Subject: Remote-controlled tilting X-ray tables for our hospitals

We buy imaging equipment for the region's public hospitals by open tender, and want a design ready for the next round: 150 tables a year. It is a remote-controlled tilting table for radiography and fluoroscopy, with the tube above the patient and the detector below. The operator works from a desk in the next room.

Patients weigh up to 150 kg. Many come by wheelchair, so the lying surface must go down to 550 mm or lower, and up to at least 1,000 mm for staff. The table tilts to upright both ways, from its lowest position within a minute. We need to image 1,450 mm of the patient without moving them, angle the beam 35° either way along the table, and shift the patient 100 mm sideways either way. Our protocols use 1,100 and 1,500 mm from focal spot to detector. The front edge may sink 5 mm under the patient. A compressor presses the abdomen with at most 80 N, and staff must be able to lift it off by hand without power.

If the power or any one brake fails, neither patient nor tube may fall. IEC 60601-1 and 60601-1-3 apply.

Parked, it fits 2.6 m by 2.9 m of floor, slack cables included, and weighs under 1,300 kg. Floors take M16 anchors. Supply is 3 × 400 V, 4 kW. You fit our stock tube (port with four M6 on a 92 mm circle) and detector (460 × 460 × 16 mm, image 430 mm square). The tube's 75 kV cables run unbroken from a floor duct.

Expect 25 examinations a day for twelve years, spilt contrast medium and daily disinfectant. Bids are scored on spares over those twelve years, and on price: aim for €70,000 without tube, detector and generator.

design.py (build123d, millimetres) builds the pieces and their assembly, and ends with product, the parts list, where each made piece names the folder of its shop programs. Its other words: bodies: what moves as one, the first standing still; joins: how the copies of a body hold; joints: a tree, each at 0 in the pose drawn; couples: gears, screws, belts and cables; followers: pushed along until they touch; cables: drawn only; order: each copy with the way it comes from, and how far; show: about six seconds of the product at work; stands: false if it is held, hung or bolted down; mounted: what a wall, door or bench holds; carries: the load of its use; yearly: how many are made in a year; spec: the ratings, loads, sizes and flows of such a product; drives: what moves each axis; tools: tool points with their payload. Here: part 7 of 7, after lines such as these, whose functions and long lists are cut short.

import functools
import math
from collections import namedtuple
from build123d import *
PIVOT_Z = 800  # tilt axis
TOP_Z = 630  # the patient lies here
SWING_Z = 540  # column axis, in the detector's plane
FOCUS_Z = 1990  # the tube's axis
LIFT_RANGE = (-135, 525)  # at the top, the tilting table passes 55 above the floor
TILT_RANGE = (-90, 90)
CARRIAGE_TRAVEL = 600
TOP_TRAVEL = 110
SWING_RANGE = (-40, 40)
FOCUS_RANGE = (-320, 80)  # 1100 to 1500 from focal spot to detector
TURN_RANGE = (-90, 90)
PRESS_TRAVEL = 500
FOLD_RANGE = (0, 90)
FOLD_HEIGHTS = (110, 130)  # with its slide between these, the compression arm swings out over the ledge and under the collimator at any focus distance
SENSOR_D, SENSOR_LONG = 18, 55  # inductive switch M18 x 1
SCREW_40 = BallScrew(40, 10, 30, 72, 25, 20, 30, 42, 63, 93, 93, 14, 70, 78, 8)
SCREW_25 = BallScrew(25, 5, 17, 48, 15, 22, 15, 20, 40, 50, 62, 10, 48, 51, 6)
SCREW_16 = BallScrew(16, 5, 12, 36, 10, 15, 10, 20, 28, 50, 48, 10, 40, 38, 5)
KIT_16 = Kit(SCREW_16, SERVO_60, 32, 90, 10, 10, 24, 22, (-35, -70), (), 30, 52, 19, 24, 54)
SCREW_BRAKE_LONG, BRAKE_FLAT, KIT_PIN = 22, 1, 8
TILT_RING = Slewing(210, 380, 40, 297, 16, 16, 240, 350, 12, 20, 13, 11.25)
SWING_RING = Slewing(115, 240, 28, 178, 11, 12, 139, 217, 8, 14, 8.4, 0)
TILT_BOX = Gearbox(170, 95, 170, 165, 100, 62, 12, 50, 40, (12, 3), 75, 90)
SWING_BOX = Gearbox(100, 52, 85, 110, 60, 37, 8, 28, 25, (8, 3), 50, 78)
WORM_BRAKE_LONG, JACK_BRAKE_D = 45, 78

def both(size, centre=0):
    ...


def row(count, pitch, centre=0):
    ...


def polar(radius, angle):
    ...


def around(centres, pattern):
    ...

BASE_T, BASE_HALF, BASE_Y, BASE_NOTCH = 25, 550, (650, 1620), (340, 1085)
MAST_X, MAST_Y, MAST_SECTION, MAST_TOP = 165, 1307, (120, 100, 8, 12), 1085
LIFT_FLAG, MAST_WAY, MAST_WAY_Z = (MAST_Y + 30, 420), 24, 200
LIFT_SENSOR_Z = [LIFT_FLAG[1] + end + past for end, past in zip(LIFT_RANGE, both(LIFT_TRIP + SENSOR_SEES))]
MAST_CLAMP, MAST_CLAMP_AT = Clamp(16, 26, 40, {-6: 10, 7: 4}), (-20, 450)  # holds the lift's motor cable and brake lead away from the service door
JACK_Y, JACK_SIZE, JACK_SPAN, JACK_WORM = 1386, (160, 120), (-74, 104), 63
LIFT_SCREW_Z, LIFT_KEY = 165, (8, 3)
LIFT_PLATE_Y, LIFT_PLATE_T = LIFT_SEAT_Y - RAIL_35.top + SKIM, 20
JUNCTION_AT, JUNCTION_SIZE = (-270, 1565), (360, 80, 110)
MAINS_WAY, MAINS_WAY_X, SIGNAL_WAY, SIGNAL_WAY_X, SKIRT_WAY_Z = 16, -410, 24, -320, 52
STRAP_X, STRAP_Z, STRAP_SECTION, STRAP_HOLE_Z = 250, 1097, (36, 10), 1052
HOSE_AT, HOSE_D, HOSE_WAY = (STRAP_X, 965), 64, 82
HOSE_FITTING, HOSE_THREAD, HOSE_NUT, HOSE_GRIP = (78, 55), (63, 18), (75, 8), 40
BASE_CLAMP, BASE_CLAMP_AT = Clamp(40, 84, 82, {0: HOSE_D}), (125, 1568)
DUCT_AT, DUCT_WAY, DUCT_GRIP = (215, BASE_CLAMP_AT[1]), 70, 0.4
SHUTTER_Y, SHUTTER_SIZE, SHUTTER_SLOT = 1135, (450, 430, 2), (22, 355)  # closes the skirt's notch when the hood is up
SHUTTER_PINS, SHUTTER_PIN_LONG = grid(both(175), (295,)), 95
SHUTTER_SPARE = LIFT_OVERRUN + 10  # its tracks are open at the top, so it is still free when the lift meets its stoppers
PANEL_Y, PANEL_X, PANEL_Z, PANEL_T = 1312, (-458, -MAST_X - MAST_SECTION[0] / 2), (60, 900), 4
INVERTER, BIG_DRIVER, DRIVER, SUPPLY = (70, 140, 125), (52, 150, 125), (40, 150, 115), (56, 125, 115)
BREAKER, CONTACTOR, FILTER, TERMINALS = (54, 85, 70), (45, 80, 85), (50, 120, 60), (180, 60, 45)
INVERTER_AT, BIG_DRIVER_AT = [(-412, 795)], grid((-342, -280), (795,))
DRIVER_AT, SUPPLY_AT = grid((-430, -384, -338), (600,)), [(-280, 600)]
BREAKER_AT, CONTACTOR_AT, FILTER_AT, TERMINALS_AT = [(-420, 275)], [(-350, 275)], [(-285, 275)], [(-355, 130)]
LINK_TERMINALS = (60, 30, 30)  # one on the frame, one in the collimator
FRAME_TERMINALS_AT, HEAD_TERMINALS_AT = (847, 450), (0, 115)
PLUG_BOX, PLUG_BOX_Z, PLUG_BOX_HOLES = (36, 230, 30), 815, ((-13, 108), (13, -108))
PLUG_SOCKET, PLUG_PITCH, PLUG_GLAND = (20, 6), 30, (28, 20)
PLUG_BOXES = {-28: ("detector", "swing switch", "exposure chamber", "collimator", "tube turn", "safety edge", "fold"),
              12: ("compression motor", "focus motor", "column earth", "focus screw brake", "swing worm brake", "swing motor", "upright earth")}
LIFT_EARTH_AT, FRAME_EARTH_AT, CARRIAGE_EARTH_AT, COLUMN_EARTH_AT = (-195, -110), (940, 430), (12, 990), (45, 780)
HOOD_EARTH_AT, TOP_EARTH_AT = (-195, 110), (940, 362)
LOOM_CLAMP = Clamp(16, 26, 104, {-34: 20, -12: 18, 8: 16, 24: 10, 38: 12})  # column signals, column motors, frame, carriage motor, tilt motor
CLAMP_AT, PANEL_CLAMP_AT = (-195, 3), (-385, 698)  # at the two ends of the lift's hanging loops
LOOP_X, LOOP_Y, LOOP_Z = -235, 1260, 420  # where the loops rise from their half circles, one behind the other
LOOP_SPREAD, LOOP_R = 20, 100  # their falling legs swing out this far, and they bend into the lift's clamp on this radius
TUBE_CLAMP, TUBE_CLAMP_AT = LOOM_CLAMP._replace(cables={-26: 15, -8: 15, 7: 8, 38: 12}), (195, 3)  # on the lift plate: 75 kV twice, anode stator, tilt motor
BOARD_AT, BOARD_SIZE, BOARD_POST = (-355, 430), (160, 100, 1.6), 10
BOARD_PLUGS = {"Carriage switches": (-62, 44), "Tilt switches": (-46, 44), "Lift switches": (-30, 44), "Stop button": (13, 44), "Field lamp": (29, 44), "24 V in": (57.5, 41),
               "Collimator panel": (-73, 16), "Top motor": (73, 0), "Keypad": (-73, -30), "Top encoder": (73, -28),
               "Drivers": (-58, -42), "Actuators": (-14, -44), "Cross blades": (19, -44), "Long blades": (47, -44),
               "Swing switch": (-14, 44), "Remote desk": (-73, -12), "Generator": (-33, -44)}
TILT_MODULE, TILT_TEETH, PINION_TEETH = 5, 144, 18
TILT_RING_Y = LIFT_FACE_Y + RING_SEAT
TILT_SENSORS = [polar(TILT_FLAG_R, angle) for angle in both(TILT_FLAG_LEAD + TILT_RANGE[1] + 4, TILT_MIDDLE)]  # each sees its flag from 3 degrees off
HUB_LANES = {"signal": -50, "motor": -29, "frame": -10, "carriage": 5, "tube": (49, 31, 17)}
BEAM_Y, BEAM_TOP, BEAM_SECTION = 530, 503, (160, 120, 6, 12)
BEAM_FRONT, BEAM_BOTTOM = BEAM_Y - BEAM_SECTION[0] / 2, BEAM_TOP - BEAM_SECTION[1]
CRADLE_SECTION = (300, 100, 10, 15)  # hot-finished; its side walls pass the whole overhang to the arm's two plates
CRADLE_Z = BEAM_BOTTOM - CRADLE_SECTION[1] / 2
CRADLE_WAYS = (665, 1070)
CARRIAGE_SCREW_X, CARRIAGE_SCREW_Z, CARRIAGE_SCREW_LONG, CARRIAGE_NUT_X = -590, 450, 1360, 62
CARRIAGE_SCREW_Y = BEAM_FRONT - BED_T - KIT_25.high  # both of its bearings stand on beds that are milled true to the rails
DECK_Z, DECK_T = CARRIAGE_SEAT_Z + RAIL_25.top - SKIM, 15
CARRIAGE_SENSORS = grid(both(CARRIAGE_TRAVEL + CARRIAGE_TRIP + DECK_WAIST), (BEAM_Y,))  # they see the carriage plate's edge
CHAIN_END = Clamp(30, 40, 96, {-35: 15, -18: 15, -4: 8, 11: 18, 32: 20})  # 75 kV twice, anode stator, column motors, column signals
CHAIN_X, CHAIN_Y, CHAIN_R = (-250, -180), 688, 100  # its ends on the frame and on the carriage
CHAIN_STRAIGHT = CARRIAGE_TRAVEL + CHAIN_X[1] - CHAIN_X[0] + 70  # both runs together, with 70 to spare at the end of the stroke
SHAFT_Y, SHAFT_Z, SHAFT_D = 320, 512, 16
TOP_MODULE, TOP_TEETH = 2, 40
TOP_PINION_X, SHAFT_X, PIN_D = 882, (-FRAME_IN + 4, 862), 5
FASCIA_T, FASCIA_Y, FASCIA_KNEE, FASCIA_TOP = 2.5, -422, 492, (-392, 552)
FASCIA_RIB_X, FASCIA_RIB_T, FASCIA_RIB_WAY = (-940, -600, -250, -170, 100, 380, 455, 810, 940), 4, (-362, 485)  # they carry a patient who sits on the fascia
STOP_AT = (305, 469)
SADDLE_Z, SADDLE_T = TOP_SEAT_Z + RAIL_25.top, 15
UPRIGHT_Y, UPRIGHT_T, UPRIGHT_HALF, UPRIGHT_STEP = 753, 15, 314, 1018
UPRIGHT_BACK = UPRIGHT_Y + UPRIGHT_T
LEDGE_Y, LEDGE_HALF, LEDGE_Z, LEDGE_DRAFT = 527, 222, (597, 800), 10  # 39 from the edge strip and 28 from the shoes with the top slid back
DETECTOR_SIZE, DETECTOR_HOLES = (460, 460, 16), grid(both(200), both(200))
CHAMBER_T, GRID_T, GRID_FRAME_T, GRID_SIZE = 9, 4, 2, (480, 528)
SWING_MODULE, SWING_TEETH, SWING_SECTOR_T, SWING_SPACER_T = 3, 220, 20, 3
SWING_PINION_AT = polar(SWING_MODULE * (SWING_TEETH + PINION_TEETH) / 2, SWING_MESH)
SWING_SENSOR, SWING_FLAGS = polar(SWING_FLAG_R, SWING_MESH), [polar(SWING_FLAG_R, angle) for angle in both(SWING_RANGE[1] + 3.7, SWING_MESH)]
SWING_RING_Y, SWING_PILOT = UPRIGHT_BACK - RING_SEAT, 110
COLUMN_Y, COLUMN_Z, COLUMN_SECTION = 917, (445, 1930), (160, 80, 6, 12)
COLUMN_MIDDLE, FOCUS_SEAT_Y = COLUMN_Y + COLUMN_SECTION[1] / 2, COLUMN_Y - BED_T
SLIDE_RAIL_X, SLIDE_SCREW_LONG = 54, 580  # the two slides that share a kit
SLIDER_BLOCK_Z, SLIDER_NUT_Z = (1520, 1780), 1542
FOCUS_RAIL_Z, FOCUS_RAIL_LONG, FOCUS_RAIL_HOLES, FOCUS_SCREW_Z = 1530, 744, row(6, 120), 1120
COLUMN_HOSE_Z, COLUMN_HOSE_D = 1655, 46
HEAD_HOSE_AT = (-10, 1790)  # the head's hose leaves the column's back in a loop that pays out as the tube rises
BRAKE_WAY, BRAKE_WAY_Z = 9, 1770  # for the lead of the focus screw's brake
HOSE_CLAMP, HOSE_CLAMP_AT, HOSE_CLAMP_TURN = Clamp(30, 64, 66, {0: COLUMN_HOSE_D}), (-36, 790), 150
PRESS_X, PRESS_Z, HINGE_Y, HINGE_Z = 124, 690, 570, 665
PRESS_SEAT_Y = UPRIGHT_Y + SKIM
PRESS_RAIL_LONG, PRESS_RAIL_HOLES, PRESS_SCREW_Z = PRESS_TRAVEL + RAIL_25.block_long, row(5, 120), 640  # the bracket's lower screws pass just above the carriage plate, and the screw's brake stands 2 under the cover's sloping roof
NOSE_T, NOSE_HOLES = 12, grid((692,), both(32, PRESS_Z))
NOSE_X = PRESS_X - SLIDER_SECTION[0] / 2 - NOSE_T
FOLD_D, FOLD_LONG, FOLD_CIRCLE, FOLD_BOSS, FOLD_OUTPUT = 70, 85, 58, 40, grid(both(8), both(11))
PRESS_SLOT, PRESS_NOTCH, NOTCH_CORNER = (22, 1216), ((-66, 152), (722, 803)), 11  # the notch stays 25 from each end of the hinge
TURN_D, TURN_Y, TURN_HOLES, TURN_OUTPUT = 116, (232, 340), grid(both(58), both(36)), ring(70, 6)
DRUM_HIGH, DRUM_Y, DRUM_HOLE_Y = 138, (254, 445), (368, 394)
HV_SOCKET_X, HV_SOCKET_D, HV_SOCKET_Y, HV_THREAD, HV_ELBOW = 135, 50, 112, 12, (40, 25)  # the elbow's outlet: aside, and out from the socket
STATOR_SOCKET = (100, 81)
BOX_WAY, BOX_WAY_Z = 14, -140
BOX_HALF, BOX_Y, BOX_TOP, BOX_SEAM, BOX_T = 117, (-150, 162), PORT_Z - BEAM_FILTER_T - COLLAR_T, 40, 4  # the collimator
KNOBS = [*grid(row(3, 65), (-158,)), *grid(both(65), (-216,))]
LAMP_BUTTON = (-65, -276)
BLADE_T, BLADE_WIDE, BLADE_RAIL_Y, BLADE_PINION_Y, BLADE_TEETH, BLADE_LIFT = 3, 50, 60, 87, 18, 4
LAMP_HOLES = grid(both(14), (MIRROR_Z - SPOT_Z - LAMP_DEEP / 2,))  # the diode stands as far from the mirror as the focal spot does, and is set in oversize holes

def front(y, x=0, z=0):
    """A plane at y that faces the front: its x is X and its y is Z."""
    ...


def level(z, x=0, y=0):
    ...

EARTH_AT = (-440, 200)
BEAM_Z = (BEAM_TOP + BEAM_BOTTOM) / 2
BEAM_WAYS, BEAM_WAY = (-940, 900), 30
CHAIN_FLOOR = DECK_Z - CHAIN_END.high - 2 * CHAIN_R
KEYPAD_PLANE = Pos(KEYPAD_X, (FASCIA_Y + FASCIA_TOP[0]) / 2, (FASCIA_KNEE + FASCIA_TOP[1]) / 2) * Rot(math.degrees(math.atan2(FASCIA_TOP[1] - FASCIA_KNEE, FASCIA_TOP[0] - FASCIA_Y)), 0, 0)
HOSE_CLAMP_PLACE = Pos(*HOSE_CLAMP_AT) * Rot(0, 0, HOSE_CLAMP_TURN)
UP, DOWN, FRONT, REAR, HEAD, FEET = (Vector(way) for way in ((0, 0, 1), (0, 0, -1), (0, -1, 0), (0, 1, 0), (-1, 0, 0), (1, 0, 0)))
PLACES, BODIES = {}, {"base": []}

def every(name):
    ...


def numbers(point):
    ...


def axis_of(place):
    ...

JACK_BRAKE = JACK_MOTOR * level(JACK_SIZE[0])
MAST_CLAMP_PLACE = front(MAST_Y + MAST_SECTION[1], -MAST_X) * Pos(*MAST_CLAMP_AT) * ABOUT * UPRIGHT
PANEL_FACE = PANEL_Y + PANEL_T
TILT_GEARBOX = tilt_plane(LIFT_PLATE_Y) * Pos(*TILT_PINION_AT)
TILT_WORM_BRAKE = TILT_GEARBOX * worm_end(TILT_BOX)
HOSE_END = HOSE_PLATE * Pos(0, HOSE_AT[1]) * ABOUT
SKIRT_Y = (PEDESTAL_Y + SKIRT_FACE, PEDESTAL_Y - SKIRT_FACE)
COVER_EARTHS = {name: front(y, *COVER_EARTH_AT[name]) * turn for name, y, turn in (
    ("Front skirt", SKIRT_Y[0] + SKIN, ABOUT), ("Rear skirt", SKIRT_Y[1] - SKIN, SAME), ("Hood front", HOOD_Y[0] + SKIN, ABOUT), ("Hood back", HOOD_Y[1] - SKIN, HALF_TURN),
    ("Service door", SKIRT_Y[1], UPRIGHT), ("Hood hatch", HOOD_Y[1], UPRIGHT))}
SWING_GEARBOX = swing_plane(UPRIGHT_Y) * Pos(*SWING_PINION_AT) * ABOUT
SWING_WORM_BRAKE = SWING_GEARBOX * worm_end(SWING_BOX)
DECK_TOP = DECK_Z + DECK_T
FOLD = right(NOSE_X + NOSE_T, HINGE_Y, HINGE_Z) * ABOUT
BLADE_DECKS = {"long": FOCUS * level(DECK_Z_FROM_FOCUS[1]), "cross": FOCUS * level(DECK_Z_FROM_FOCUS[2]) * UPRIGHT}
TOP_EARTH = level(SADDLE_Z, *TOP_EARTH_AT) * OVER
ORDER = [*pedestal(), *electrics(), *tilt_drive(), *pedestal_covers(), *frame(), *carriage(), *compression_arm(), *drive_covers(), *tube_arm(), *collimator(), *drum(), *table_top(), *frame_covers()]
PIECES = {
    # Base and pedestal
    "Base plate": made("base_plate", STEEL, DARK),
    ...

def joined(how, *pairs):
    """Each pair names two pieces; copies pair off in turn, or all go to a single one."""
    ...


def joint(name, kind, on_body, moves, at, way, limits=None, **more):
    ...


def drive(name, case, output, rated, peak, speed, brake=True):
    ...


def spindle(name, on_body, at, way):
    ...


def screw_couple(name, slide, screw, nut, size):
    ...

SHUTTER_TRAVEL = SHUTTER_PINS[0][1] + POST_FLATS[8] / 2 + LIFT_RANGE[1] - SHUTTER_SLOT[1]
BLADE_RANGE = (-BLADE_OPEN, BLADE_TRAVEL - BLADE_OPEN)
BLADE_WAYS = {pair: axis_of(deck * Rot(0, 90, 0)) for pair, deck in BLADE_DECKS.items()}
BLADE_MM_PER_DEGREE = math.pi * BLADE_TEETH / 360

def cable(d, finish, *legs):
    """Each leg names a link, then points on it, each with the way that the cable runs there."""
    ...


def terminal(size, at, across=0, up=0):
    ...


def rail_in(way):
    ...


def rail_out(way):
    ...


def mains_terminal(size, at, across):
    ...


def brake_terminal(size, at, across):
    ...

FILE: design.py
def control_socket(size, at, across):
    """A driver's bus and safe torque off, in and out, with its limit input between them."""
    return (at[0] + across, PANEL_FACE + size[2] - 8, at[1] + size[1] * 0.25)


def frame_terminal(across):
    return (FRAME_TERMINALS_AT[0] + across, BEAM_FRONT - LINK_TERMINALS[2], FRAME_TERMINALS_AT[1] - 6)


def plugged(name):
    """Where a cable leaves its socket on the carriage."""
    x, sockets = next(box for box in PLUG_BOXES.items() if name in box[1])
    return (x, UPRIGHT_Y - PLUG_BOX[2] - PLUG_SOCKET[1], row(len(sockets), PLUG_PITCH, PLUG_BOX_Z)[sockets.index(name)]), FRONT


def head_terminal(across):
    return (across, HEAD_TERMINALS_AT[1] - 6, FOCUS_Z + BOX_TOP - BOX_T - LINK_TERMINALS[2])


def board_plug(name):
    x, y = BOARD_PLUGS[name]
    return (BOARD_AT[0] - x, PANEL_FACE + BOARD_POST + BOARD_SIZE[2] + 8, BOARD_AT[1] + y)


def over_the_plate(loom):
    """Up behind the devices, over the top of the electrics plate, and down its front through the clamp."""
    x, held = loom.start[0], (PANEL_CLAMP_AT[0] + loom.place, PANEL_Y - LOOM_CLAMP.high / 2)
    return ((x, 1474, 880), UP), ((x, 1380, 962), FRONT), ((*held, 895), DOWN), ((*held, PANEL_CLAMP_AT[1]), DOWN)


def into_loom(start, loom):
    """A lead that is bound into a loom by the time they reach the clamp."""
    x, y, z = start
    return cable(4, GREY_CABLE, ("base", (start, REAR), ((x, max(y + 25, 1452), z + 45), UP), *over_the_plate(loom)))


def jumper(start, end, y):
    """A lead that arches from one device of the electrics plate to another."""
    a, b = Vector(start[0], y, start[2]), Vector(end[0], y, end[2])
    way = (b - a).normalized()
    crown = [a + 18 * way, b - 18 * way] if (b - a).length > 45 else [(a + b) / 2]
    return cable(4, GREY_CABLE, ("base", (start, REAR), *[(point, way) for point in crown], (end, FRONT)))


def looped(start, drivers, point, y):
    """A lead to the first of these drivers, and one from each to the next."""
    ins, outs = ([point(size, at, turn * side * 8) for size, at, side in drivers] for turn in (1, -1))
    return [jumper(start, ins[0], y), *[jumper(a, b, max(a[1], b[1]) + 16) for a, b in zip(outs, ins[1:])]]


def down_the_mast(lane):
    place = list(MAST_CLAMP.cables)[lane]
    return [((MAST_CLAMP_PLACE * Pos(up, place, MAST_CLAMP.high / 2)).position, DOWN) for up in (120, -30)]


def at_lift_clamp(loom, x):
    return ((x, LIFT_PLATE_Y + LOOM_CLAMP.high / 2, PIVOT_Z + CLAMP_AT[1] + loom.place), FEET)


def at_tube_clamp(place, x):
    return ((x, LIFT_PLATE_Y + TUBE_CLAMP.high / 2, PIVOT_Z + TUBE_CLAMP_AT[1] + place), HEAD)


def lift_loop(loom, end=-115):
    """From its driver, or from where its leads meet, through the clamp on the electrics plate, and in a hanging loop to the clamp on the lift plate."""
    (x, _, z), y, high = loom.start, LOOP_Y + loom.place, PIVOT_Z + CLAMP_AT[1] + loom.place
    lead = over_the_plate(loom)[-2:] if loom in LOOM_LEADS else ((loom.start, REAR), ((x, 1474, z + 45), UP), *over_the_plate(loom))
    falls, mouth = PANEL_CLAMP_AT[0] + loom.place - LOOP_SPREAD, CLAMP_AT[0] - LOOM_CLAMP.long / 2 - 2
    radius = (LOOP_X - falls) / 2
    return [("base", *lead, ((falls, y, LOOP_Z), DOWN)),
            ("lift", ((falls + radius, y, LOOP_Z - radius), FEET), ((LOOP_X, y, LOOP_Z), UP), ((mouth - LOOP_R, y, high - LOOP_R), UP), at_lift_clamp(loom, mouth), at_lift_clamp(loom, end))]


def through_hub(x, z):
    """Forward on the tilt axis, down the arm and into the cradle."""
    y = CRADLE_WAYS[1]
    return ("frame", ((x, 1190, z), FRONT), ((x, y, 675), DOWN), ((x, y, BEAM_BOTTOM - 5), DOWN), ((x, y - 70, CRADLE_Z - 25), FRONT))


def into_beam(x):
    """Up out of the cradle, and into the back of the rear beam."""
    return ("frame", ((x, 725, CRADLE_Z + 5), FRONT), ((x, CRADLE_WAYS[0], BEAM_BOTTOM + 5), UP), ((x, BEAM_FRONT + BEAM_SECTION[0], BEAM_Z), FRONT))


def from_junction(d, across, *stations):
    """A signal cable from the junction box through the skirt; across is its place in the grommet."""
    x, z = SIGNAL_WAY_X + across[0], SKIRT_WAY_Z + across[1]
    return cable(d, GREY_CABLE, ("base", ((x, JUNCTION_AT[1] - JUNCTION_SIZE[1] / 2, z), FRONT), ((x, SKIRT_Y[1] - 4, z), FRONT), ((x, 1455 + across[1], z + 40), UP), *stations))


def chain(across, lead_in=True):
    """Out of the cradle's side; the energy chain lies in its tray, and rolls over to the carriage."""
    fixed, moving = (x - CHAIN_END.long / 2 for x in CHAIN_X)
    y, low, bend = CHAIN_Y + across, CHAIN_FLOOR + CHAIN_END.high / 2, (fixed + moving - CHAIN_STRAIGHT) / 2
    start = [((fixed, y, low), HEAD)]
    if lead_in:
        aside_y, up = IN_CRADLE_GROMMET[across]
        start = [((10 - CRADLE_SECTION[0] / 2, CHAIN_Y + aside_y, CRADLE_Z + up), HEAD), ((fixed + CHAIN_END.long, y, low), HEAD)]
    return [("frame", *start, ((bend, y, low), HEAD), ((bend - CHAIN_R, y, low + CHAIN_R), UP), ((bend, y, low + 2 * CHAIN_R), FEET)),
            ("carriage", ((moving + CHAIN_END.long * lead_in, y, low + 2 * CHAIN_R), FEET))]


def to_carriage(x, z, across):
    return [through_hub(x, z), ("frame", ((x, CHAIN_Y + 130, CRADLE_Z - 18), FRONT)), *chain(across)]


def through_swing(x):
    return [("carriage", ((x, SWING_RING_Y, 524), REAR)), ("column", ((x, 835, 546), (0, 1, 0.7)), ((20 + x, 880, 640), UP), ((25 + x / 2, 885, 725), (-0.3, 0, 1)), HOSE_FOOT)]


def to_the_mast(name, y):
    """From its socket down to the swing axis, and through the column's hose."""
    (x, face, z), _ = start = plugged(name)
    return [("carriage", start, ((x, y, z + y - face), DOWN), ((x, 672, 600), DOWN)), *through_swing(x), ("column", *COLUMN_HOSE[2:])]


def drum_loop(side, radius, x, z):
    """From the hose round the inside of the drum and back to the hood: the loop rolls through half the tube's turn, and keeps its length."""
    at = lambda angle, y: (side * polar(radius, angle)[1], y, FOCUS_Z + polar(radius, angle)[0])
    down = lambda angle: Vector(side * polar(1, angle)[0], 0, -polar(1, angle)[1])
    return [("slider", ((x, DRUM_Y[1] - 5, z), FRONT), (at(40, 392), down(40)), (at(95, 392), down(95)), (at(121, 343), FRONT)),
            ("head", (at(95, 294), -down(95)), (at(40, 294), -down(40)), ((x, 245, z), FRONT))]


def lug_end(face):
    """Where a wire leaves the earth lug on this face."""
    return (face * Pos(0, -20, 3.4)).position, axis_of(face * Rot(90, 0, 0))


def earth_wire(body, lug, way, *stations):
    return (body, (Vector(lug) + 20 * way, way), *stations)


BLACK_CABLE, GREY_CABLE, MOTOR_CABLE, EARTH_WIRE = "black rubber", "#77777a plastic", "#e07818 plastic", "#7fb23a plastic"
Loom = namedtuple("Loom", "start place d")  # place: in the clamps
LOOM_STARTS = (board_plug("Actuators"), terminal(DRIVER, DRIVER_AT[1], 10), board_plug("Top motor"), terminal(BIG_DRIVER, BIG_DRIVER_AT[0], 12), terminal(INVERTER, INVERTER_AT[0], 15))
SIGNAL_LOOM, MOTOR_LOOM, FRAME_LOOM, CARRIAGE_LOOM, TILT_LOOM = map(Loom, LOOM_STARTS, LOOM_CLAMP.cables, LOOM_CLAMP.cables.values())
# The drivers in the order in which they are looped, each with the side that the leads come in on
SMALL_DRIVERS = [(DRIVER, at, 1) for at in reversed(DRIVER_AT)]
LARGE_DRIVERS = [(INVERTER, INVERTER_AT[0], -1), *[(BIG_DRIVER, at, -1) for at in BIG_DRIVER_AT]]
LOOM_LEADS = {FRAME_LOOM: [*map(board_plug, ("Top motor", "Carriage switches", "Top encoder", "Keypad", "Stop button")), terminal(BIG_DRIVER, BIG_DRIVER_AT[0])],
              MOTOR_LOOM: [terminal(DRIVER, at, 10) for at in DRIVER_AT],
              SIGNAL_LOOM: [*map(board_plug, ("Actuators", "Long blades", "Cross blades", "Field lamp", "Collimator panel", "Swing switch")), rail_out("carriage fuses"), control_socket(DRIVER, DRIVER_AT[2], 0)]}
*TUBE_LANES, MOTOR_LANE, SIGNAL_LANE = CHAIN_END.cables
IN_CRADLE_GROMMET = dict(zip(CHAIN_END.cables, ((-18, 6), (-12, -12), (1, -21), (0, 15), (14, -5))))
HOOD_LUG = ((HOOD_EARTH_AT[0], LIFT_PLATE_Y + 3, PIVOT_Z + HOOD_EARTH_AT[1] + 20), DOWN)
UNDER_THE_STRAP = [((-STRAP_X, 1420, 1088), FRONT), ((-STRAP_X, 1300, 1088), FRONT), ((-220, 1256, 1010), DOWN), HOOD_LUG]
HOSE_MOUTH = (BASE_CLAMP_AT[0] + BASE_CLAMP.long / 2, BASE_CLAMP_AT[1], BASE_T + BASE_CLAMP.high / 2)
# It is 2130 long, and needs 1830 with the lift on its upper stoppers
PEDESTAL_HOSE = [("base", (HOSE_MOUTH, HEAD), (Vector(HOSE_MOUTH) + BASE_CLAMP.long * HEAD, HEAD), ((-70, 1635, 60), (-1, 0.8, -0.1)), ((-175, 1850, 40), (0.1, 1.3, -0.1)), ((-55, 2055, 50), (1, 0.7, 0.3)),
                  ((205, 2105, 215), (0.8, -0.2, 0.8))),
                 ("lift", ((350, 2005, 485), (0.1, -0.4, 0.9)), ((320, 1890, 710), (-0.3, -0.6, 1)), ((275, 1760, 870), (-0.2, -0.9, 0.8)),
                  *[((HOSE_END * level(HOSE_FITTING[1] - deep)).position, FRONT) for deep in (0, HOSE_GRIP)])]
HOSE_WAY_IN = axis_of(front(0) * HOSE_CLAMP_PLACE * Rot(0, 90, 0))
HOSE_FOOT = ((front(COLUMN_Y) * HOSE_CLAMP_PLACE * Pos(-HOSE_CLAMP.long / 2, 0, HOSE_CLAMP.high / 2)).position, HOSE_WAY_IN)
COLUMN_HOSE = ("column", HOSE_FOOT, ((-200, 880, 885), HOSE_WAY_IN), ((-425, 860, 1110), UP), ((-290, 865, 1436), (0.6, 0.15, 1)), ((4 - COLUMN_SECTION[0] / 2, COLUMN_MIDDLE, COLUMN_HOSE_Z), FEET))
UP_THE_MAST = ("column", ((0, 945, 1715), (0.2, 0, 1)), ((HEAD_HOSE_AT[0], COLUMN_Y + COLUMN_SECTION[1] - COLUMN_SECTION[2], HEAD_HOSE_AT[1]), (-0.2, 1, 0.3)))
# It is 1220 long, and needs 1000 with the tube at its highest
HEAD_HOSE = [("column", ((-25, 1065, 1815), (-0.2, 1, 0.4)), ((-85, 1195, 2000), (-0.2, 0, 0.9)), ((-115, 1130, 2135), (-0.2, -1, 0.8)), ((-85, 885, 2175), (0.3, -1, -0.2))),
             ("slider", ((0, DRUM_Y[1] - 10, 2070), FRONT))]
SIGNAL_GLAND, MOTOR_GLAND = (((x, UPRIGHT_Y - PLUG_BOX[2] / 2, PLUG_BOX_Z - PLUG_BOX[1] / 2 - PLUG_GLAND[1]), UP) for x in PLUG_BOXES)
CABLES = [
    # Supply
    cable(11, BLACK_CABLE, ("base", ((MAINS_WAY_X, JUNCTION_AT[1] - JUNCTION_SIZE[1] / 2, SKIRT_WAY_Z), FRONT), ((MAINS_WAY_X, 1480, SKIRT_WAY_Z), FRONT), (rail_in("mains"), FRONT))),
    cable(3, EARTH_WIRE, ("base", (rail_out("plate earth"), REAR), ((-430, 1378, 148), UP), ((-440, 1335, 167), FRONT), ((EARTH_AT[0], PANEL_FACE + 3, EARTH_AT[1] - 20), UP))),
    cable(3, EARTH_WIRE, ("base", lug_end(COVER_EARTHS["Front skirt"]), ((-410, 1200, 42), REAR), ((-425, 1350, 42), REAR), ((-425, 1395, 85), UP), (rail_in("front skirt earth"), FRONT))),
    cable(3, EARTH_WIRE, ("base", lug_end(COVER_EARTHS["Rear skirt"]), ((-240, 1450, 70), (-1, -1, 0)), (rail_in("rear skirt earth"), FRONT))),
    cable(3, EARTH_WIRE, ("base", lug_end(COVER_EARTHS["Service door"]), ((-350, 1482, 150), DOWN), ((-360, 1455, 45), (0, -1, -0.3)), ((-395, 1405, 75), UP), (rail_in("door earth"), FRONT))),
    jumper(rail_out("mains"), terminal(BREAKER, BREAKER_AT[0], -10), 1420),
    jumper(terminal(BREAKER, BREAKER_AT[0], 10), terminal(FILTER, FILTER_AT[0], 10, 16), 1445),
    jumper(terminal(FILTER, FILTER_AT[0], -10), terminal(CONTACTOR, CONTACTOR_AT[0], 12), 1420),
    *[jumper(terminal(CONTACTOR, CONTACTOR_AT[0], across, 11), mains_terminal(size, at, -10), 1464) for across, (size, at, _) in zip(row(3, 10), LARGE_DRIVERS)],
    jumper(terminal(CONTACTOR, CONTACTOR_AT[0], -10, -11), rail_in("driver fuse"), 1425),
    *looped(rail_out("driver fuse"), SMALL_DRIVERS, mains_terminal, 1450),
    jumper(terminal(FILTER, FILTER_AT[0], 0, -16), rail_in("supply fuse"), 1405),
    jumper(rail_out("supply fuse"), mains_terminal(SUPPLY, SUPPLY_AT[0], 12), 1460),
    jumper(terminal(SUPPLY, SUPPLY_AT[0], -12), board_plug("24 V in"), 1455),
    jumper(terminal(SUPPLY, SUPPLY_AT[0]), rail_in("24 V"), 1466),
    *looped(rail_out("brake fuse"), SMALL_DRIVERS + LARGE_DRIVERS, brake_terminal, 1456),
    jumper(board_plug("Stop button"), terminal(CONTACTOR, CONTACTOR_AT[0]), 1440),
    *looped(board_plug("Drivers"), SMALL_DRIVERS + LARGE_DRIVERS, control_socket, 1448),
    *[into_loom(start, loom) for loom, starts in LOOM_LEADS.items() for start in starts],
    # Remote desk, generator, image data and exposure chamber
    *[from_junction(d, across, ((board_plug(name)[0], 1450, 330), UP), (board_plug(name), FRONT)) for name, d, across in (("Remote desk", 8, (3.5, 3.5)), ("Generator", 6, (4, -4)))],
    *[from_junction(d, across, ((SIGNAL_WAY_X + across[0], 1478, 420), UP), *over_the_plate(SIGNAL_LOOM)) for d, across in ((6, (-4, -4)), (5, (-4, 4)))],
    # Lift
    cable(10, MOTOR_CABLE, ("base", (terminal(BIG_DRIVER, BIG_DRIVER_AT[1], 12), REAR), ((-228, 1474, 745), (1, 0, -0.8)), *down_the_mast(0), ((-165, 1445, 250), (0.3, 0.3, -1)), ((-90, 1470, 190), FEET), ((180, 1464, 190), FEET),
                            ((220, JACK_Y + JACK_WORM, 131), DOWN))),
    cable(4, GREY_CABLE, ("base", (terminal(BIG_DRIVER, BIG_DRIVER_AT[1]), REAR), ((-245, 1462, 730), (1, 0, -1)), *down_the_mast(1), ((-195, 1440, 140), DOWN), ((JACK_BRAKE * level(WORM_BRAKE_LONG)).position, FEET))),
    *[cable(5, GREY_CABLE, ("base", ((142, LIFT_FLAG[0], z), FEET), *down, ((MAST_X + x, 1395, MAST_WAY_Z), REAR), ((MAST_X + x, 1419, MAST_WAY_Z), REAR), ((120, 1460, 215), HEAD), ((-230, 1455, 260), HEAD), (board_plug("Lift switches"), FRONT)))
      for z, x, down in zip(LIFT_SENSOR_Z, both(4), ([((170, 1350, 225), DOWN)], [((175, 1345, 880), DOWN), ((175, 1355, 240), DOWN)]))],
    # Tilt
    cable(12, MOTOR_CABLE, *lift_loop(TILT_LOOM), ("lift", at_lift_clamp(TILT_LOOM, 203), ((243, 1305, 845), REAR), ((250, 1385, 870), (0.4, 1, 0)), ((302, 1420, 870), FEET))),
    cable(4, GREY_CABLE, ("lift", ((315, 1420, 825), DOWN), ((290, 1435, 740), DOWN), ((276, 1425, 530), DOWN), ((TILT_WORM_BRAKE * level(WORM_BRAKE_LONG / 2, y=-TILT_BOX.brake / 2)).position, FRONT))),
    *[cable(5, GREY_CABLE, *lift_loop(TILT_LOOM._replace(start=board_plug("Tilt switches")), -180),
            ("lift", *way, ((x, LIFT_PLATE_Y - 1, PIVOT_Z + z), FRONT)))
      for (x, z), way in zip(TILT_SENSORS, ([((-135, 1262, 790), DOWN), ((-165, 1264, 690), DOWN)], [((-150, 1260, 975), UP), ((-30, 1262, 1015), FEET)]))],
    cable(3, EARTH_WIRE, *lift_loop(SIGNAL_LOOM._replace(start=rail_out("lift earth")), -180),
          ("lift", ((-168, 1255, 745), DOWN), ((LIFT_EARTH_AT[0], LIFT_PLATE_Y + 3, PIVOT_Z + LIFT_EARTH_AT[1] + 20), DOWN))),
    cable(3, EARTH_WIRE, ("lift", lug_end(COVER_EARTHS["Hood front"]), ((-345, 1150, 1000), REAR), ((-335, 1215, 1000), REAR), ((-240, 1256, 985), FEET), HOOD_LUG)),
    cable(3, EARTH_WIRE, ("lift", lug_end(COVER_EARTHS["Hood back"]), *UNDER_THE_STRAP)),
    cable(3, EARTH_WIRE, ("lift", lug_end(COVER_EARTHS["Hood hatch"]), ((-345, 1488, 985), UP), ((-385, 1486, 1015), HEAD), ((-425, 1482, 1045), UP), ((-385, 1476, 1075), FEET), *UNDER_THE_STRAP)),
    # Frame
    cable(CARRIAGE_LOOM.d, MOTOR_CABLE, *lift_loop(CARRIAGE_LOOM), through_hub(HUB_LANES["carriage"], 827), into_beam(-10),
          ("frame", ((-80, 540, 435), HEAD), ((-880, 520, BEAM_Z), HEAD), ((BEAM_WAYS[0], 455, BEAM_Z), FRONT), ((-955, 345, 450), FRONT), ((-923, 310, 450), FEET), ((-891, CARRIAGE_SCREW_Y - 46, 450), REAR))),
    cable(FRAME_LOOM.d, GREY_CABLE, *lift_loop(FRAME_LOOM), through_hub(HUB_LANES["frame"], 811), into_beam(8),
          ("frame", ((80, 540, 435), FEET), ((840, 520, 438), FEET), ((BEAM_WAYS[1], 460, BEAM_Z - 3), FRONT), ((BEAM_WAYS[1], 435, BEAM_Z - 3), FRONT), ((935, 365, 420), FRONT), ((885, 315, 415), HEAD),
           ((840, 365, 430), REAR), (frame_terminal(18), REAR))),
    cable(3, EARTH_WIRE, earth_wire("frame", (FRAME_EARTH_AT[0], BEAM_FRONT - 3, FRAME_EARTH_AT[1]), DOWN, ((915, 425, 398), HEAD), ((877, 385, 425), UP), (frame_terminal(24), REAR))),
    cable(3, EARTH_WIRE, ("top", lug_end(TOP_EARTH), ((940, 490, 570), REAR)),
          ("frame", ((940, 520, 540), DOWN), ((940, 490, 510), FRONT), ((935, 440, 510), FRONT), ((900, 402, 470), (-1, 0, -1)), (frame_terminal(22), REAR))),
    cable(4, GREY_CABLE, ("frame", (frame_terminal(-22), FRONT), ((826, 386, 432), FRONT), ((CARRIAGE_SCREW_X + CARRIAGE_SCREW_LONG + SCREW_25.tip_long + SCREW_BRAKE_LONG, CARRIAGE_SCREW_Y - 22, 428), HEAD))),
    cable(8, GREY_CABLE, ("frame", (frame_terminal(6), FRONT), ((855, 300, 440), FRONT), ((880, 100, 450), FRONT), ((905, 40, 465), (0.6, -1, 0)), ((938, 80, SHAFT_Z - 36), REAR))),

    *[cable(6, GREY_CABLE, ("frame", (frame_terminal(x), FRONT), ((845 + x, 200, 440), FRONT), ((900 + x, -200, 510), FRONT), ((900 + x, -280, 536), FRONT), ((900 + x, -335, 536), FRONT),
                            *[((along, FASCIA_RIB_WAY[0], FASCIA_RIB_WAY[1] - 12 - x), HEAD) for along in (835, 375)], *ends))
      for x, ends in ((-6, [((330, -348, 471), HEAD), ((STOP_AT[0], FASCIA_Y + 50, STOP_AT[1]), FRONT)]), (-18, [((230, -355, 500), HEAD), ((KEYPAD_PLANE * Pos(170, 0, 0)).position, axis_of(KEYPAD_PLANE))]))],
    *[cable(5, GREY_CABLE, ("frame", ((x, y, BEAM_TOP - 12), DOWN), ((x + 25, y, 465), FEET), *along, *[((BEAM_WAYS[1] + across, out, BEAM_Z + 8.5), FRONT) for out in (465, 410)], ((878, 388, 452), HEAD), (frame_terminal(12), REAR)))
      for (x, y), across, along in zip(CARRIAGE_SENSORS, both(4), ([((840, 505, 465), FEET)], []))],
    # Carriage
    *[cable(CHAIN_END.high, "black plastic", *chain(across, lead_in=False)) for across in row(3, 34)],
    cable(SIGNAL_LOOM.d, BLACK_CABLE, *lift_loop(SIGNAL_LOOM), *to_carriage(HUB_LANES["signal"], 769, SIGNAL_LANE),
          ("carriage", ((-115, 720, 530), FEET), ((-28, 738, 625), UP), SIGNAL_GLAND)),
    cable(MOTOR_LOOM.d, MOTOR_CABLE, *lift_loop(MOTOR_LOOM), *to_carriage(HUB_LANES["motor"], 791, MOTOR_LANE),
          ("carriage", ((-100, 699, 531), FEET), ((-22, 710, 575), (1, 0.4, 1.2)), MOTOR_GLAND)),
    cable(5, GREY_CABLE, ("carriage", plugged("swing switch"), ((-59, 690, 754), HEAD), ((SWING_SENSOR[0], UPRIGHT_BACK + 14 - SENSOR_LONG, SWING_Z + SWING_SENSOR[1]), REAR))),
    cable(3, EARTH_WIRE, earth_wire("column", (COLUMN_EARTH_AT[0], COLUMN_Y - 3, COLUMN_EARTH_AT[1]), DOWN, ((35, 865, 650), DOWN), ((12, 830, 552), FRONT)),
          ("carriage", ((12, 760, 552), FRONT), ((14, 690, 610), UP), ((16, 668, 740), UP), (plugged("column earth")[0], REAR))),
    cable(3, EARTH_WIRE, ("carriage", plugged("upright earth"), ((12, 700, 925), UP), ((12, 728, 950), REAR), ((CARRIAGE_EARTH_AT[0], UPRIGHT_Y - 3, CARRIAGE_EARTH_AT[1] - 20), UP))),
    cable(8, MOTOR_CABLE, ("carriage", plugged("swing motor"), ((8, 675, 920), UP), ((-95, 622, 1044), HEAD), ((SWING_PINION_AT[0], 662, 1044), REAR))),
    cable(4, GREY_CABLE, ("carriage", plugged("swing worm brake"), ((12, 670, 842), FRONT), ((-55, 632, 805), HEAD), ((SWING_WORM_BRAKE * level(WORM_BRAKE_LONG / 2, y=-SWING_BOX.brake / 2)).position, REAR))),
    cable(8, MOTOR_CABLE, ("carriage", plugged("compression motor"), ((12, 684, 690), DOWN), ((28, 675, 580), DOWN), ((45, 662, 520), (0.6, 0, -1)), ((92, 654, 490), FEET), ((PRESS_X, 686, 490), REAR))),
    cable(4, GREY_CABLE, ("carriage", plugged("compression motor"), ((12, 684, 690), DOWN), ((25, 712, 615), (0.4, 1, 0)), ((38, 740, 650), UP), ((38, 740, 1225), UP), ((55, 738, 1250), FEET),
                          ((PRESS_X - KIT_16.brake / 2, PRESS_SEAT_Y - KIT_16.high, PRESS_SCREW_Z + SLIDE_SCREW_LONG + SCREW_16.tip_long + SCREW_BRAKE_LONG / 2), FEET))),
    cable(8, MOTOR_CABLE, ("carriage", plugged("focus motor"), ((6, 675, 712), DOWN), ((0, 682, 610), DOWN), ((0, 760, 550), REAR)), ("column", ((0, 812, 550), REAR), ((0, 850, 592), UP), ((0, 840, 830), UP), ((0, 845, 894), UP))),
    cable(6, GREY_CABLE, ("carriage", plugged("fold"), ((-28, 680, 940), UP), ((-20, 655, 975), (0.5, -1, 0)), ((-8, 628, 940), DOWN)),
          ("compression slide", ((-8, 645, 690), DOWN), ((14, 645, 640), FEET), ((NOSE_X + NOSE_T / 2, 620, 634), FRONT), ((58, 598, 622), (1, 0, -0.4)), ((88, *around([(HINGE_Y, HINGE_Z)], [polar(FOLD_D / 2, -55)])[0]), (0.3, -0.6, 0.8)))),
    cable(3, GREY_CABLE, ("carriage", plugged("safety edge"), ((-42, 645, 830), DOWN), ((-70, 635, 735), (-1, 0, -0.5)), ((-110, 590, 725), FRONT), ((-90, 540, 716), FEET), ((PRESS_NOTCH[0][0] + NOTCH_CORNER, LEDGE_Y + 5, 716), FEET))),
    *[cable(d, GREY_CABLE, ("carriage", plugged(name), ((x + 36, y, 690), DOWN), ((x, 680, 580), DOWN), ((x, 645, 543), FRONT), ((x, 400, 543), FRONT), *end))
      for name, d, x, y, end in (("detector", 8, -76, 685, [((-76, DETECTOR_SIZE[1] / 2, 536), FRONT)]),
                                 ("exposure chamber", 5, -86, 672, [((-86, 310, DECK_TOP + 3), FRONT), ((-86, GRID_SIZE[1] / 2, DECK_TOP + 4), FRONT)]))],
    # High voltage, the anode's stator and the head's leads
    cable(HOSE_D, BLACK_CABLE, *PEDESTAL_HOSE),
    *[cable(d, BLACK_CABLE, ("base", ((DUCT_AT[0] + x, DUCT_AT[1] + y, 0), UP), ((HOSE_MOUTH[0], HOSE_MOUTH[1] + y / 2, HOSE_MOUTH[2] + x / 2), HEAD), *PEDESTAL_HOSE[0][3:]),
            (*PEDESTAL_HOSE[1], ((HOSE_AT[0], 1430, HOSE_AT[1] + up + 8), FRONT), ((243, 1340, 965 + up), (0, -1, -0.3)), ((256 - up, 1264, 868), DOWN), at_tube_clamp(up, 203), at_tube_clamp(up, 115)),
            *to_carriage(hub_lane, PIVOT_Z + TUBE_CLAMP_AT[1] + up, lane), ("carriage", ((-95, CHAIN_Y + lane, 526), FEET)), *through_swing(-up - 8))
      for lane, hub_lane, (up, d), (x, y) in zip(TUBE_LANES, HUB_LANES["tube"], TUBE_CLAMP.cables.items(), ((0, -20), (0, 20), (24, 0)))],
    cable(COLUMN_HOSE_D, "#d9d2c2 plastic", COLUMN_HOSE),
    cable(34, BLACK_CABLE, ("column", COLUMN_HOSE[-1]), UP_THE_MAST),
    cable(COLUMN_HOSE_D, BLACK_CABLE, ("column", UP_THE_MAST[-1]), *HEAD_HOSE),
    *[cable(15, BLACK_CABLE, *drum_loop(side, 108, side * 10, FOCUS_Z + 80),
            ("head", ((side * 10, y + 50, FOCUS_Z + 100), FRONT), ((side * 12, y, FOCUS_Z + 50), DOWN), *[((side * x, y, FOCUS_Z), side * FEET) for x in (62, HV_SOCKET_X - HV_ELBOW[0])]))
      for side in (-1, 1) for y in [HV_SOCKET_Y + HV_ELBOW[1]]],
    cable(8, BLACK_CABLE, *drum_loop(1, 123, 0, FOCUS_Z + 92),
          ("head", ((0, 170, FOCUS_Z + 125), FRONT), ((55, 50, FOCUS_Z + 130), (1, -1, 0)), ((STATOR_SOCKET[0], 0, FOCUS_Z + STATOR_SOCKET[1]), DOWN))),
    cable(4, GREY_CABLE, *to_the_mast("focus screw brake", 660),
          ("column", ((0, 940, 1735), UP), ((0, COLUMN_Y + 6, BRAKE_WAY_Z), FRONT), ((0, FOCUS_SEAT_Y, BRAKE_WAY_Z), FRONT),
           ((0, 893, FOCUS_SCREW_Z + SLIDE_SCREW_LONG + SCREW_16.tip_long + SCREW_BRAKE_LONG), DOWN))),
    cable(6, GREY_CABLE, *to_the_mast("tube turn", 660), UP_THE_MAST, *HEAD_HOSE, ("slider", ((-14, 400, 2058), FRONT), ((-10, 338, 2060), FRONT), ((0, 318, FOCUS_Z + TURN_D / 2), DOWN))),
    cable(8, GREY_CABLE, *to_the_mast("collimator", 669), UP_THE_MAST, *HEAD_HOSE, ("slider", ((88, 415, 2030), DOWN), ((88, 412, 1960), DOWN), ((0, 412, 1915), HEAD), ((-65, 330, 1912), FRONT)),
          ("head", ((0, 256, 1897), (0.5, -0.3, -1)), ((0, 215, 1855), FRONT), ((0, BOX_Y[1] + 10, FOCUS_Z + BOX_WAY_Z), FRONT), ((0, BOX_Y[1] - 10, FOCUS_Z + BOX_WAY_Z), FRONT), ((0, 125, 1838), FRONT), (head_terminal(0), UP))),
    # Collimator
    cable(4, GREY_CABLE, ("head", (head_terminal(20), DOWN), ((55, 90, 1845), FRONT), ((55, -80, 1865), FRONT), ((20, LAMP_HOLES[0][1], 1865), HEAD))),
    *[cable(4, GREY_CABLE, ("head", (head_terminal(side * 12), DOWN), ((side * 70, 90, 1850), FRONT), ((side * 80, -90, 1860), FRONT), ((side * 75, -120, 1850), DOWN), ((x, BOX_Y[0] + 32, FOCUS_Z + z + 12), DOWN), ((x, BOX_Y[0] + 22, FOCUS_Z + z), FRONT)))
      for x, z in (*KNOBS, LAMP_BUTTON) for side in [1 if x > 0 else -1]],
    cable(4, GREY_CABLE, ("head", (head_terminal(-20), DOWN), ((-25, 130, 1825), DOWN), ((-20, 128, 1775), DOWN), ((0, BLADE_PINION_Y + 12, 1757), FRONT))),
    cable(4, GREY_CABLE, ("head", (head_terminal(-6), DOWN), ((-40, 135, 1820), DOWN), ((-70, 130, 1700), DOWN), ((-BLADE_PINION_Y, 80, 1675), FRONT), ((-BLADE_PINION_Y, 12, 1675), FRONT))),
]

product = {
    "name": "Remote-controlled tilting X-ray table",
    "yearly": 150,
    "pieces": PIECES,
    "bodies": BODIES,
    "joins": [
        *joined("weld", ("Mast", "Base plate"), ("Mast cap", "Mast"), ("Lift rib", "Lift plate"), ("Nut shelf", "Lift rib"), ("Nut shelf", "Lift plate"), ("Lift stiffener", "Lift plate"),
                ("Arm back", "Hub"), ("Arm front", "Hub"), ("Arm band", "Arm back"), ("Arm band", "Arm front"), ("Cradle", "Arm back"), ("Cradle", "Arm front"), ("Cradle end", "Cradle"),
                ("Rear beam", "Cradle"), ("Beam gusset", "Cradle"), ("Beam gusset", "Rear beam"), ("Foot arm", "Rear beam"), ("Head arm", "Rear beam"), ("Front beam", "Foot arm"), ("Front beam", "Head arm"),
                ("Upright", "Carriage plate"), ("Gusset", "Carriage plate"), ("Gusset", "Upright"), ("Column cheek", "Column flange"), ("Column cheek", "Column mast"),
                ("Arm root flange", "Tube arm"), ("Arm tip flange", "Tube arm"), ("Fascia rib", "Front beam"),
                ("Lift bed", "Mast"), ("Carriage bed", "Rear beam"), ("Bracket bed", "Rear beam"), ("Support bed", "Rear beam"),
                ("Top bed-1", "Head arm"), ("Top bed-2", "Foot arm"), ("Focus bed", "Column mast")),
        # The lift's screw is keyed, and it and the fixed bearings are drawn up by lock nuts; the end bearings have circlips
        *joined("press", ("Lift ball screw", "Lift worm wheel"), ("Carriage fixed bearing", "Carriage ball screw"), ("Slide fixed bearing", "Slide ball screw"),
                *[(f"{axis} end bearing", f"{axis} ball screw") for axis in ("Carriage", "Slide")]),
        # The races of the two flange bearings slide on, and are locked by their own set screws
        *joined("press", ("Lift top race", "Lift ball screw")),
        *joined("glue", ("Shaft race", "Cross shaft")),
        *joined("press", ("Tube plug-1", "Head arm"), ("Tube plug-2", "Foot arm"), ("Duct bush", "Base plate"), ("Spring pin 5x60", "Clutch hub"), ("Spring pin 8x20", "Bracket bed"),
                *[(pin, f"Top pinion-{k // 2 + 1}") for k, pin in enumerate(every("Spring pin 5x36"))]),
        # The tube is sold as one sealed unit, whose maker has fused, brazed and bolted these parts
        *joined("press", ("Tube stator", "Tube housing")),
        *joined("glue", ("Tube insert", "Tube housing"), ("Tube anode", "Tube insert"), ("Tube cathode", "Tube insert")),
        *joined("clamp", ("Carriage coupling", "Carriage ball screw"), ("Carriage coupling", "Carriage rotor"), ("Slide coupling", "Slide ball screw"),
                ("Slide coupling-1", "Compression rotor"), ("Slide coupling-2", "Focus rotor"), ("Ring cap", "Tube housing")),
        *joined("snap", ("Hole plug", "Foot cover"), ("Grease cap", "Foot cover")),
        *joined("glue", ("Keypad", "Keypad fascia"), ("Mirror", "Mirror bracket"), ("Cone", "Cone ring"), ("Footboard cover", "Foot plate"), ("Shutter track", "Front skirt"), ("Vent mesh", "Hood back"),
                ("Cone ring", "Arm cover"), ("Safety edge", "Foot cover"), ("Corner flap", "Corner fascia"), ("Table panel", "Rear side rail"), ("Table panel", "Front side rail"),
                ("Lead cone", "Collimator top"), ("Lead mask", "Blade deck"), ("Front lining", "Collimator front"), ("Back lining", "Collimator back"),
                *zip(every("Lead leaf"), ("Low blade-1", "High blade-1", "Low blade-2", "High blade-2"))),
    ],
    "joints": [
        joint("lift", "slide", "base", "lift", (0, MAST_Y, PIVOT_Z), UP, LIFT_RANGE),
        joint("shutter", "slide", "base", "shutter", (0, SHUTTER_Y, BASE_T), UP, (0, SHUTTER_TRAVEL + SHUTTER_SPARE)),
        spindle("lift screw", "base", (0, JACK_Y, LIFT_SCREW_Z), UP),
        # The controller raises the lift as the table tilts; they are listed as one step after the other
        joint("tilt", "hinge", "lift", "frame", (0, TILT_RING_Y - TILT_RING.wide / 2, PIVOT_Z), REAR, TILT_RANGE, after={"lift": LIFT_RANGE[1]}),
        spindle("tilt pinion", "lift", TILT_GEARBOX.position, REAR),
        joint("carriage", "slide", "frame", "carriage", (0, BEAM_Y, DECK_Z), FEET, both(CARRIAGE_TRAVEL)),
        spindle("carriage screw", "frame", (CARRIAGE_SCREW_X, CARRIAGE_SCREW_Y, CARRIAGE_SCREW_Z), FEET),
        joint("top", "slide", "frame", "top", (0, 0, SADDLE_Z), REAR, both(TOP_TRAVEL)),
        spindle("cross shaft", "frame", (TOP_PINION_X, SHAFT_Y, SHAFT_Z), FEET),
        joint("swing", "hinge", "carriage", "column", (0, SWING_RING_Y + SWING_RING.wide / 2, SWING_Z), REAR, SWING_RANGE),
        spindle("swing pinion", "carriage", SWING_GEARBOX.position, REAR),
        joint("focus", "slide", "column", "slider", (0, COLUMN_Y, SLIDER_NUT_Z), UP, FOCUS_RANGE),
        spindle("focus screw", "column", (0, FOCUS_SEAT_Y - KIT_16.high, FOCUS_SCREW_Z), UP),
        joint("tube turn", "hinge", "slider", "head", (0, TURN_Y[0] + 30, FOCUS_Z), REAR, TURN_RANGE),
        joint("compression", "slide", "carriage", "compression slide", (PRESS_X, UPRIGHT_Y, HINGE_Z), UP, (0, PRESS_TRAVEL)),
        spindle("compression screw", "carriage", (PRESS_X, PRESS_SEAT_Y - KIT_16.high, PRESS_SCREW_Z), UP),
        # The arm folds out to 60 degrees with its slide low, under the collimator and over the patient, and goes on to 90 as the slide rises; it parks the same way back.
        # The controller holds the slide within FOLD_HEIGHTS while the arm swings through those 60 degrees.
        joint("fold", "hinge", "compression slide", "compression arm", FOLD.position, FEET, FOLD_RANGE, after={"compression": FOLD_HEIGHTS[1], "focus": FOCUS_RANGE[0]}),
        *[joint(f"{pair} blade", "slide", "head", f"{pair} blade", BLADE_DECKS[pair].position, -way, BLADE_RANGE) for pair, way in BLADE_WAYS.items()],
        *[joint(f"{pair} counter blade", "slide", "head", f"{pair} counter blade", BLADE_DECKS[pair].position, way, BLADE_RANGE) for pair, way in BLADE_WAYS.items()],
        *[spindle(f"{pair} blade pinion", "head", (deck * Pos(0, BLADE_PINION_Y)).position, DOWN) for pair, deck in BLADE_DECKS.items()],
    ],
    "couples": [
        screw_couple("lift screw", "lift", "Lift ball screw-1", "Lift ball nut-1", SCREW_40),
        screw_couple("carriage screw", "carriage", "Carriage ball screw-1", "Carriage ball nut-1", SCREW_25),
        screw_couple("compression screw", "compression", "Slide ball screw-1", "Slide ball nut-1", SCREW_16),
        screw_couple("focus screw", "focus", "Slide ball screw-2", "Slide ball nut-2", SCREW_16),
        {"follows": "tilt pinion", "drive": "tilt", "ratio": -TILT_TEETH / PINION_TEETH, "between": ["Tilt pinion-1", "Tilt sector-1"]},
        {"follows": "swing pinion", "drive": "swing", "ratio": -SWING_TEETH / PINION_TEETH, "between": ["Swing pinion-1", "Swing sector-1"]},
        # Both pinions of the cross shaft drive a rack; one pair is listed
        {"follows": "cross shaft", "drive": "top", "ratio": -360 / (math.pi * TOP_MODULE * TOP_TEETH), "between": ["Top pinion-1", "Rack-2"]},
        *[{"follows": f"{pair} blade pinion", "drive": f"{pair} blade", "ratio": 1 / BLADE_MM_PER_DEGREE, "between": [f"Blade pinion-{k}", f"Low blade-{k}"]} for k, pair in enumerate(BLADE_DECKS, 1)],
        *[{"follows": f"{pair} counter blade", "drive": f"{pair} blade pinion", "ratio": BLADE_MM_PER_DEGREE, "between": [f"High blade-{k}", f"Blade pinion-{k}"]} for k, pair in enumerate(BLADE_DECKS, 1)],
    ],
    "followers": [{"joint": "shutter", "between": ["Shutter-1", f"Standoff M8x{SHUTTER_PIN_LONG}-1"], "toward": -1}],
    "drives": [
        drive("lift", "Lift gearbox-1", "Lift worm wheel-1", 16000, 30000, 33),
        drive("tilt", "Tilt gearbox-1", "Tilt gearbox shaft-1", 4600, 7000, 4),
        drive("carriage", "Carriage motor-1", "Carriage rotor-1", 3600, 9000, 95),
        drive("top", "Top gearmotor-1", "Top gearmotor shaft-1", 800, 1200, 30),
        drive("swing", "Swing gearbox-1", "Swing gearbox shaft-1", 1700, 2600, 5),
        drive("focus", "Focus motor-1", "Focus rotor-1", 1400, 4000, 50),
        drive("tube turn", "Turn actuator-1", "Turn output-1", 67, 157, 15),
        drive("compression", "Compression motor-1", "Compression rotor-1", 700, 2000, 25),
        drive("fold", "Fold actuator-1", "Fold output-1", 51, 70, 30),  # its torque sensor stops the slide at the set force, and its clutch slips at 80 N
        *[drive(f"{pair} blade", f"Blade motor-{k}", f"Blade motor shaft-{k}", 20, 40, 23, False) for k, pair in enumerate(BLADE_DECKS, 1)],
    ],
    "tools": [{"on": "Table panel-1", "at": [0, 0, TOP_Z], "payload_kg": 150}],
    "carries": [  # the patient: lying, standing on the footboard, and head down on the shoulder rest
        {"on": ["Table panel-1"], "newtons": 1500},
        {"on": ["Foot plate-1"], "newtons": 1500, "way": numbers(FEET)},
        {"on": every("Shoulder post"), "newtons": 1500, "way": numbers(HEAD)},
    ],
    "cables": CABLES,
    "order": ORDER,
    "show": [
        {"move": {"lift": LIFT_RANGE[1], "focus": FOCUS_RANGE[0], "compression": FOLD_HEIGHTS[0], "top": 80}, "seconds": 1.2},
        {"move": {"tilt": 80, "carriage": -300, "fold": 60, "long blade": -15, "cross blade": -15}, "seconds": 1.5},
        {"move": {"compression": 340, "fold": 90, "top": 0}, "seconds": 0.7},
        {"move": {"compression": 280}, "seconds": 0.4},
        {"move": {"tilt": -15, "carriage": 300, "top": -80, "compression": FOLD_HEIGHTS[0], "fold": 60, "long blade": 4, "cross blade": 15}, "seconds": 1.5},
        {"move": {"tilt": 0, "fold": 0, "focus": 0, "swing": -30}, "seconds": 1},
        {"move": {"lift": 0, "swing": 20, "carriage": 0, "top": 0, "compression": 0}, "seconds": 1.1},
        {"move": {"swing": 0, "tube turn": 60}, "seconds": 0.8},
    ],
    "stands": False,
    "mounted": ["Base plate-1"],  # by seven M16 anchors in the floor
    "spec": {"grams": 1100000, "volts": 400, "watts": 4000},
}
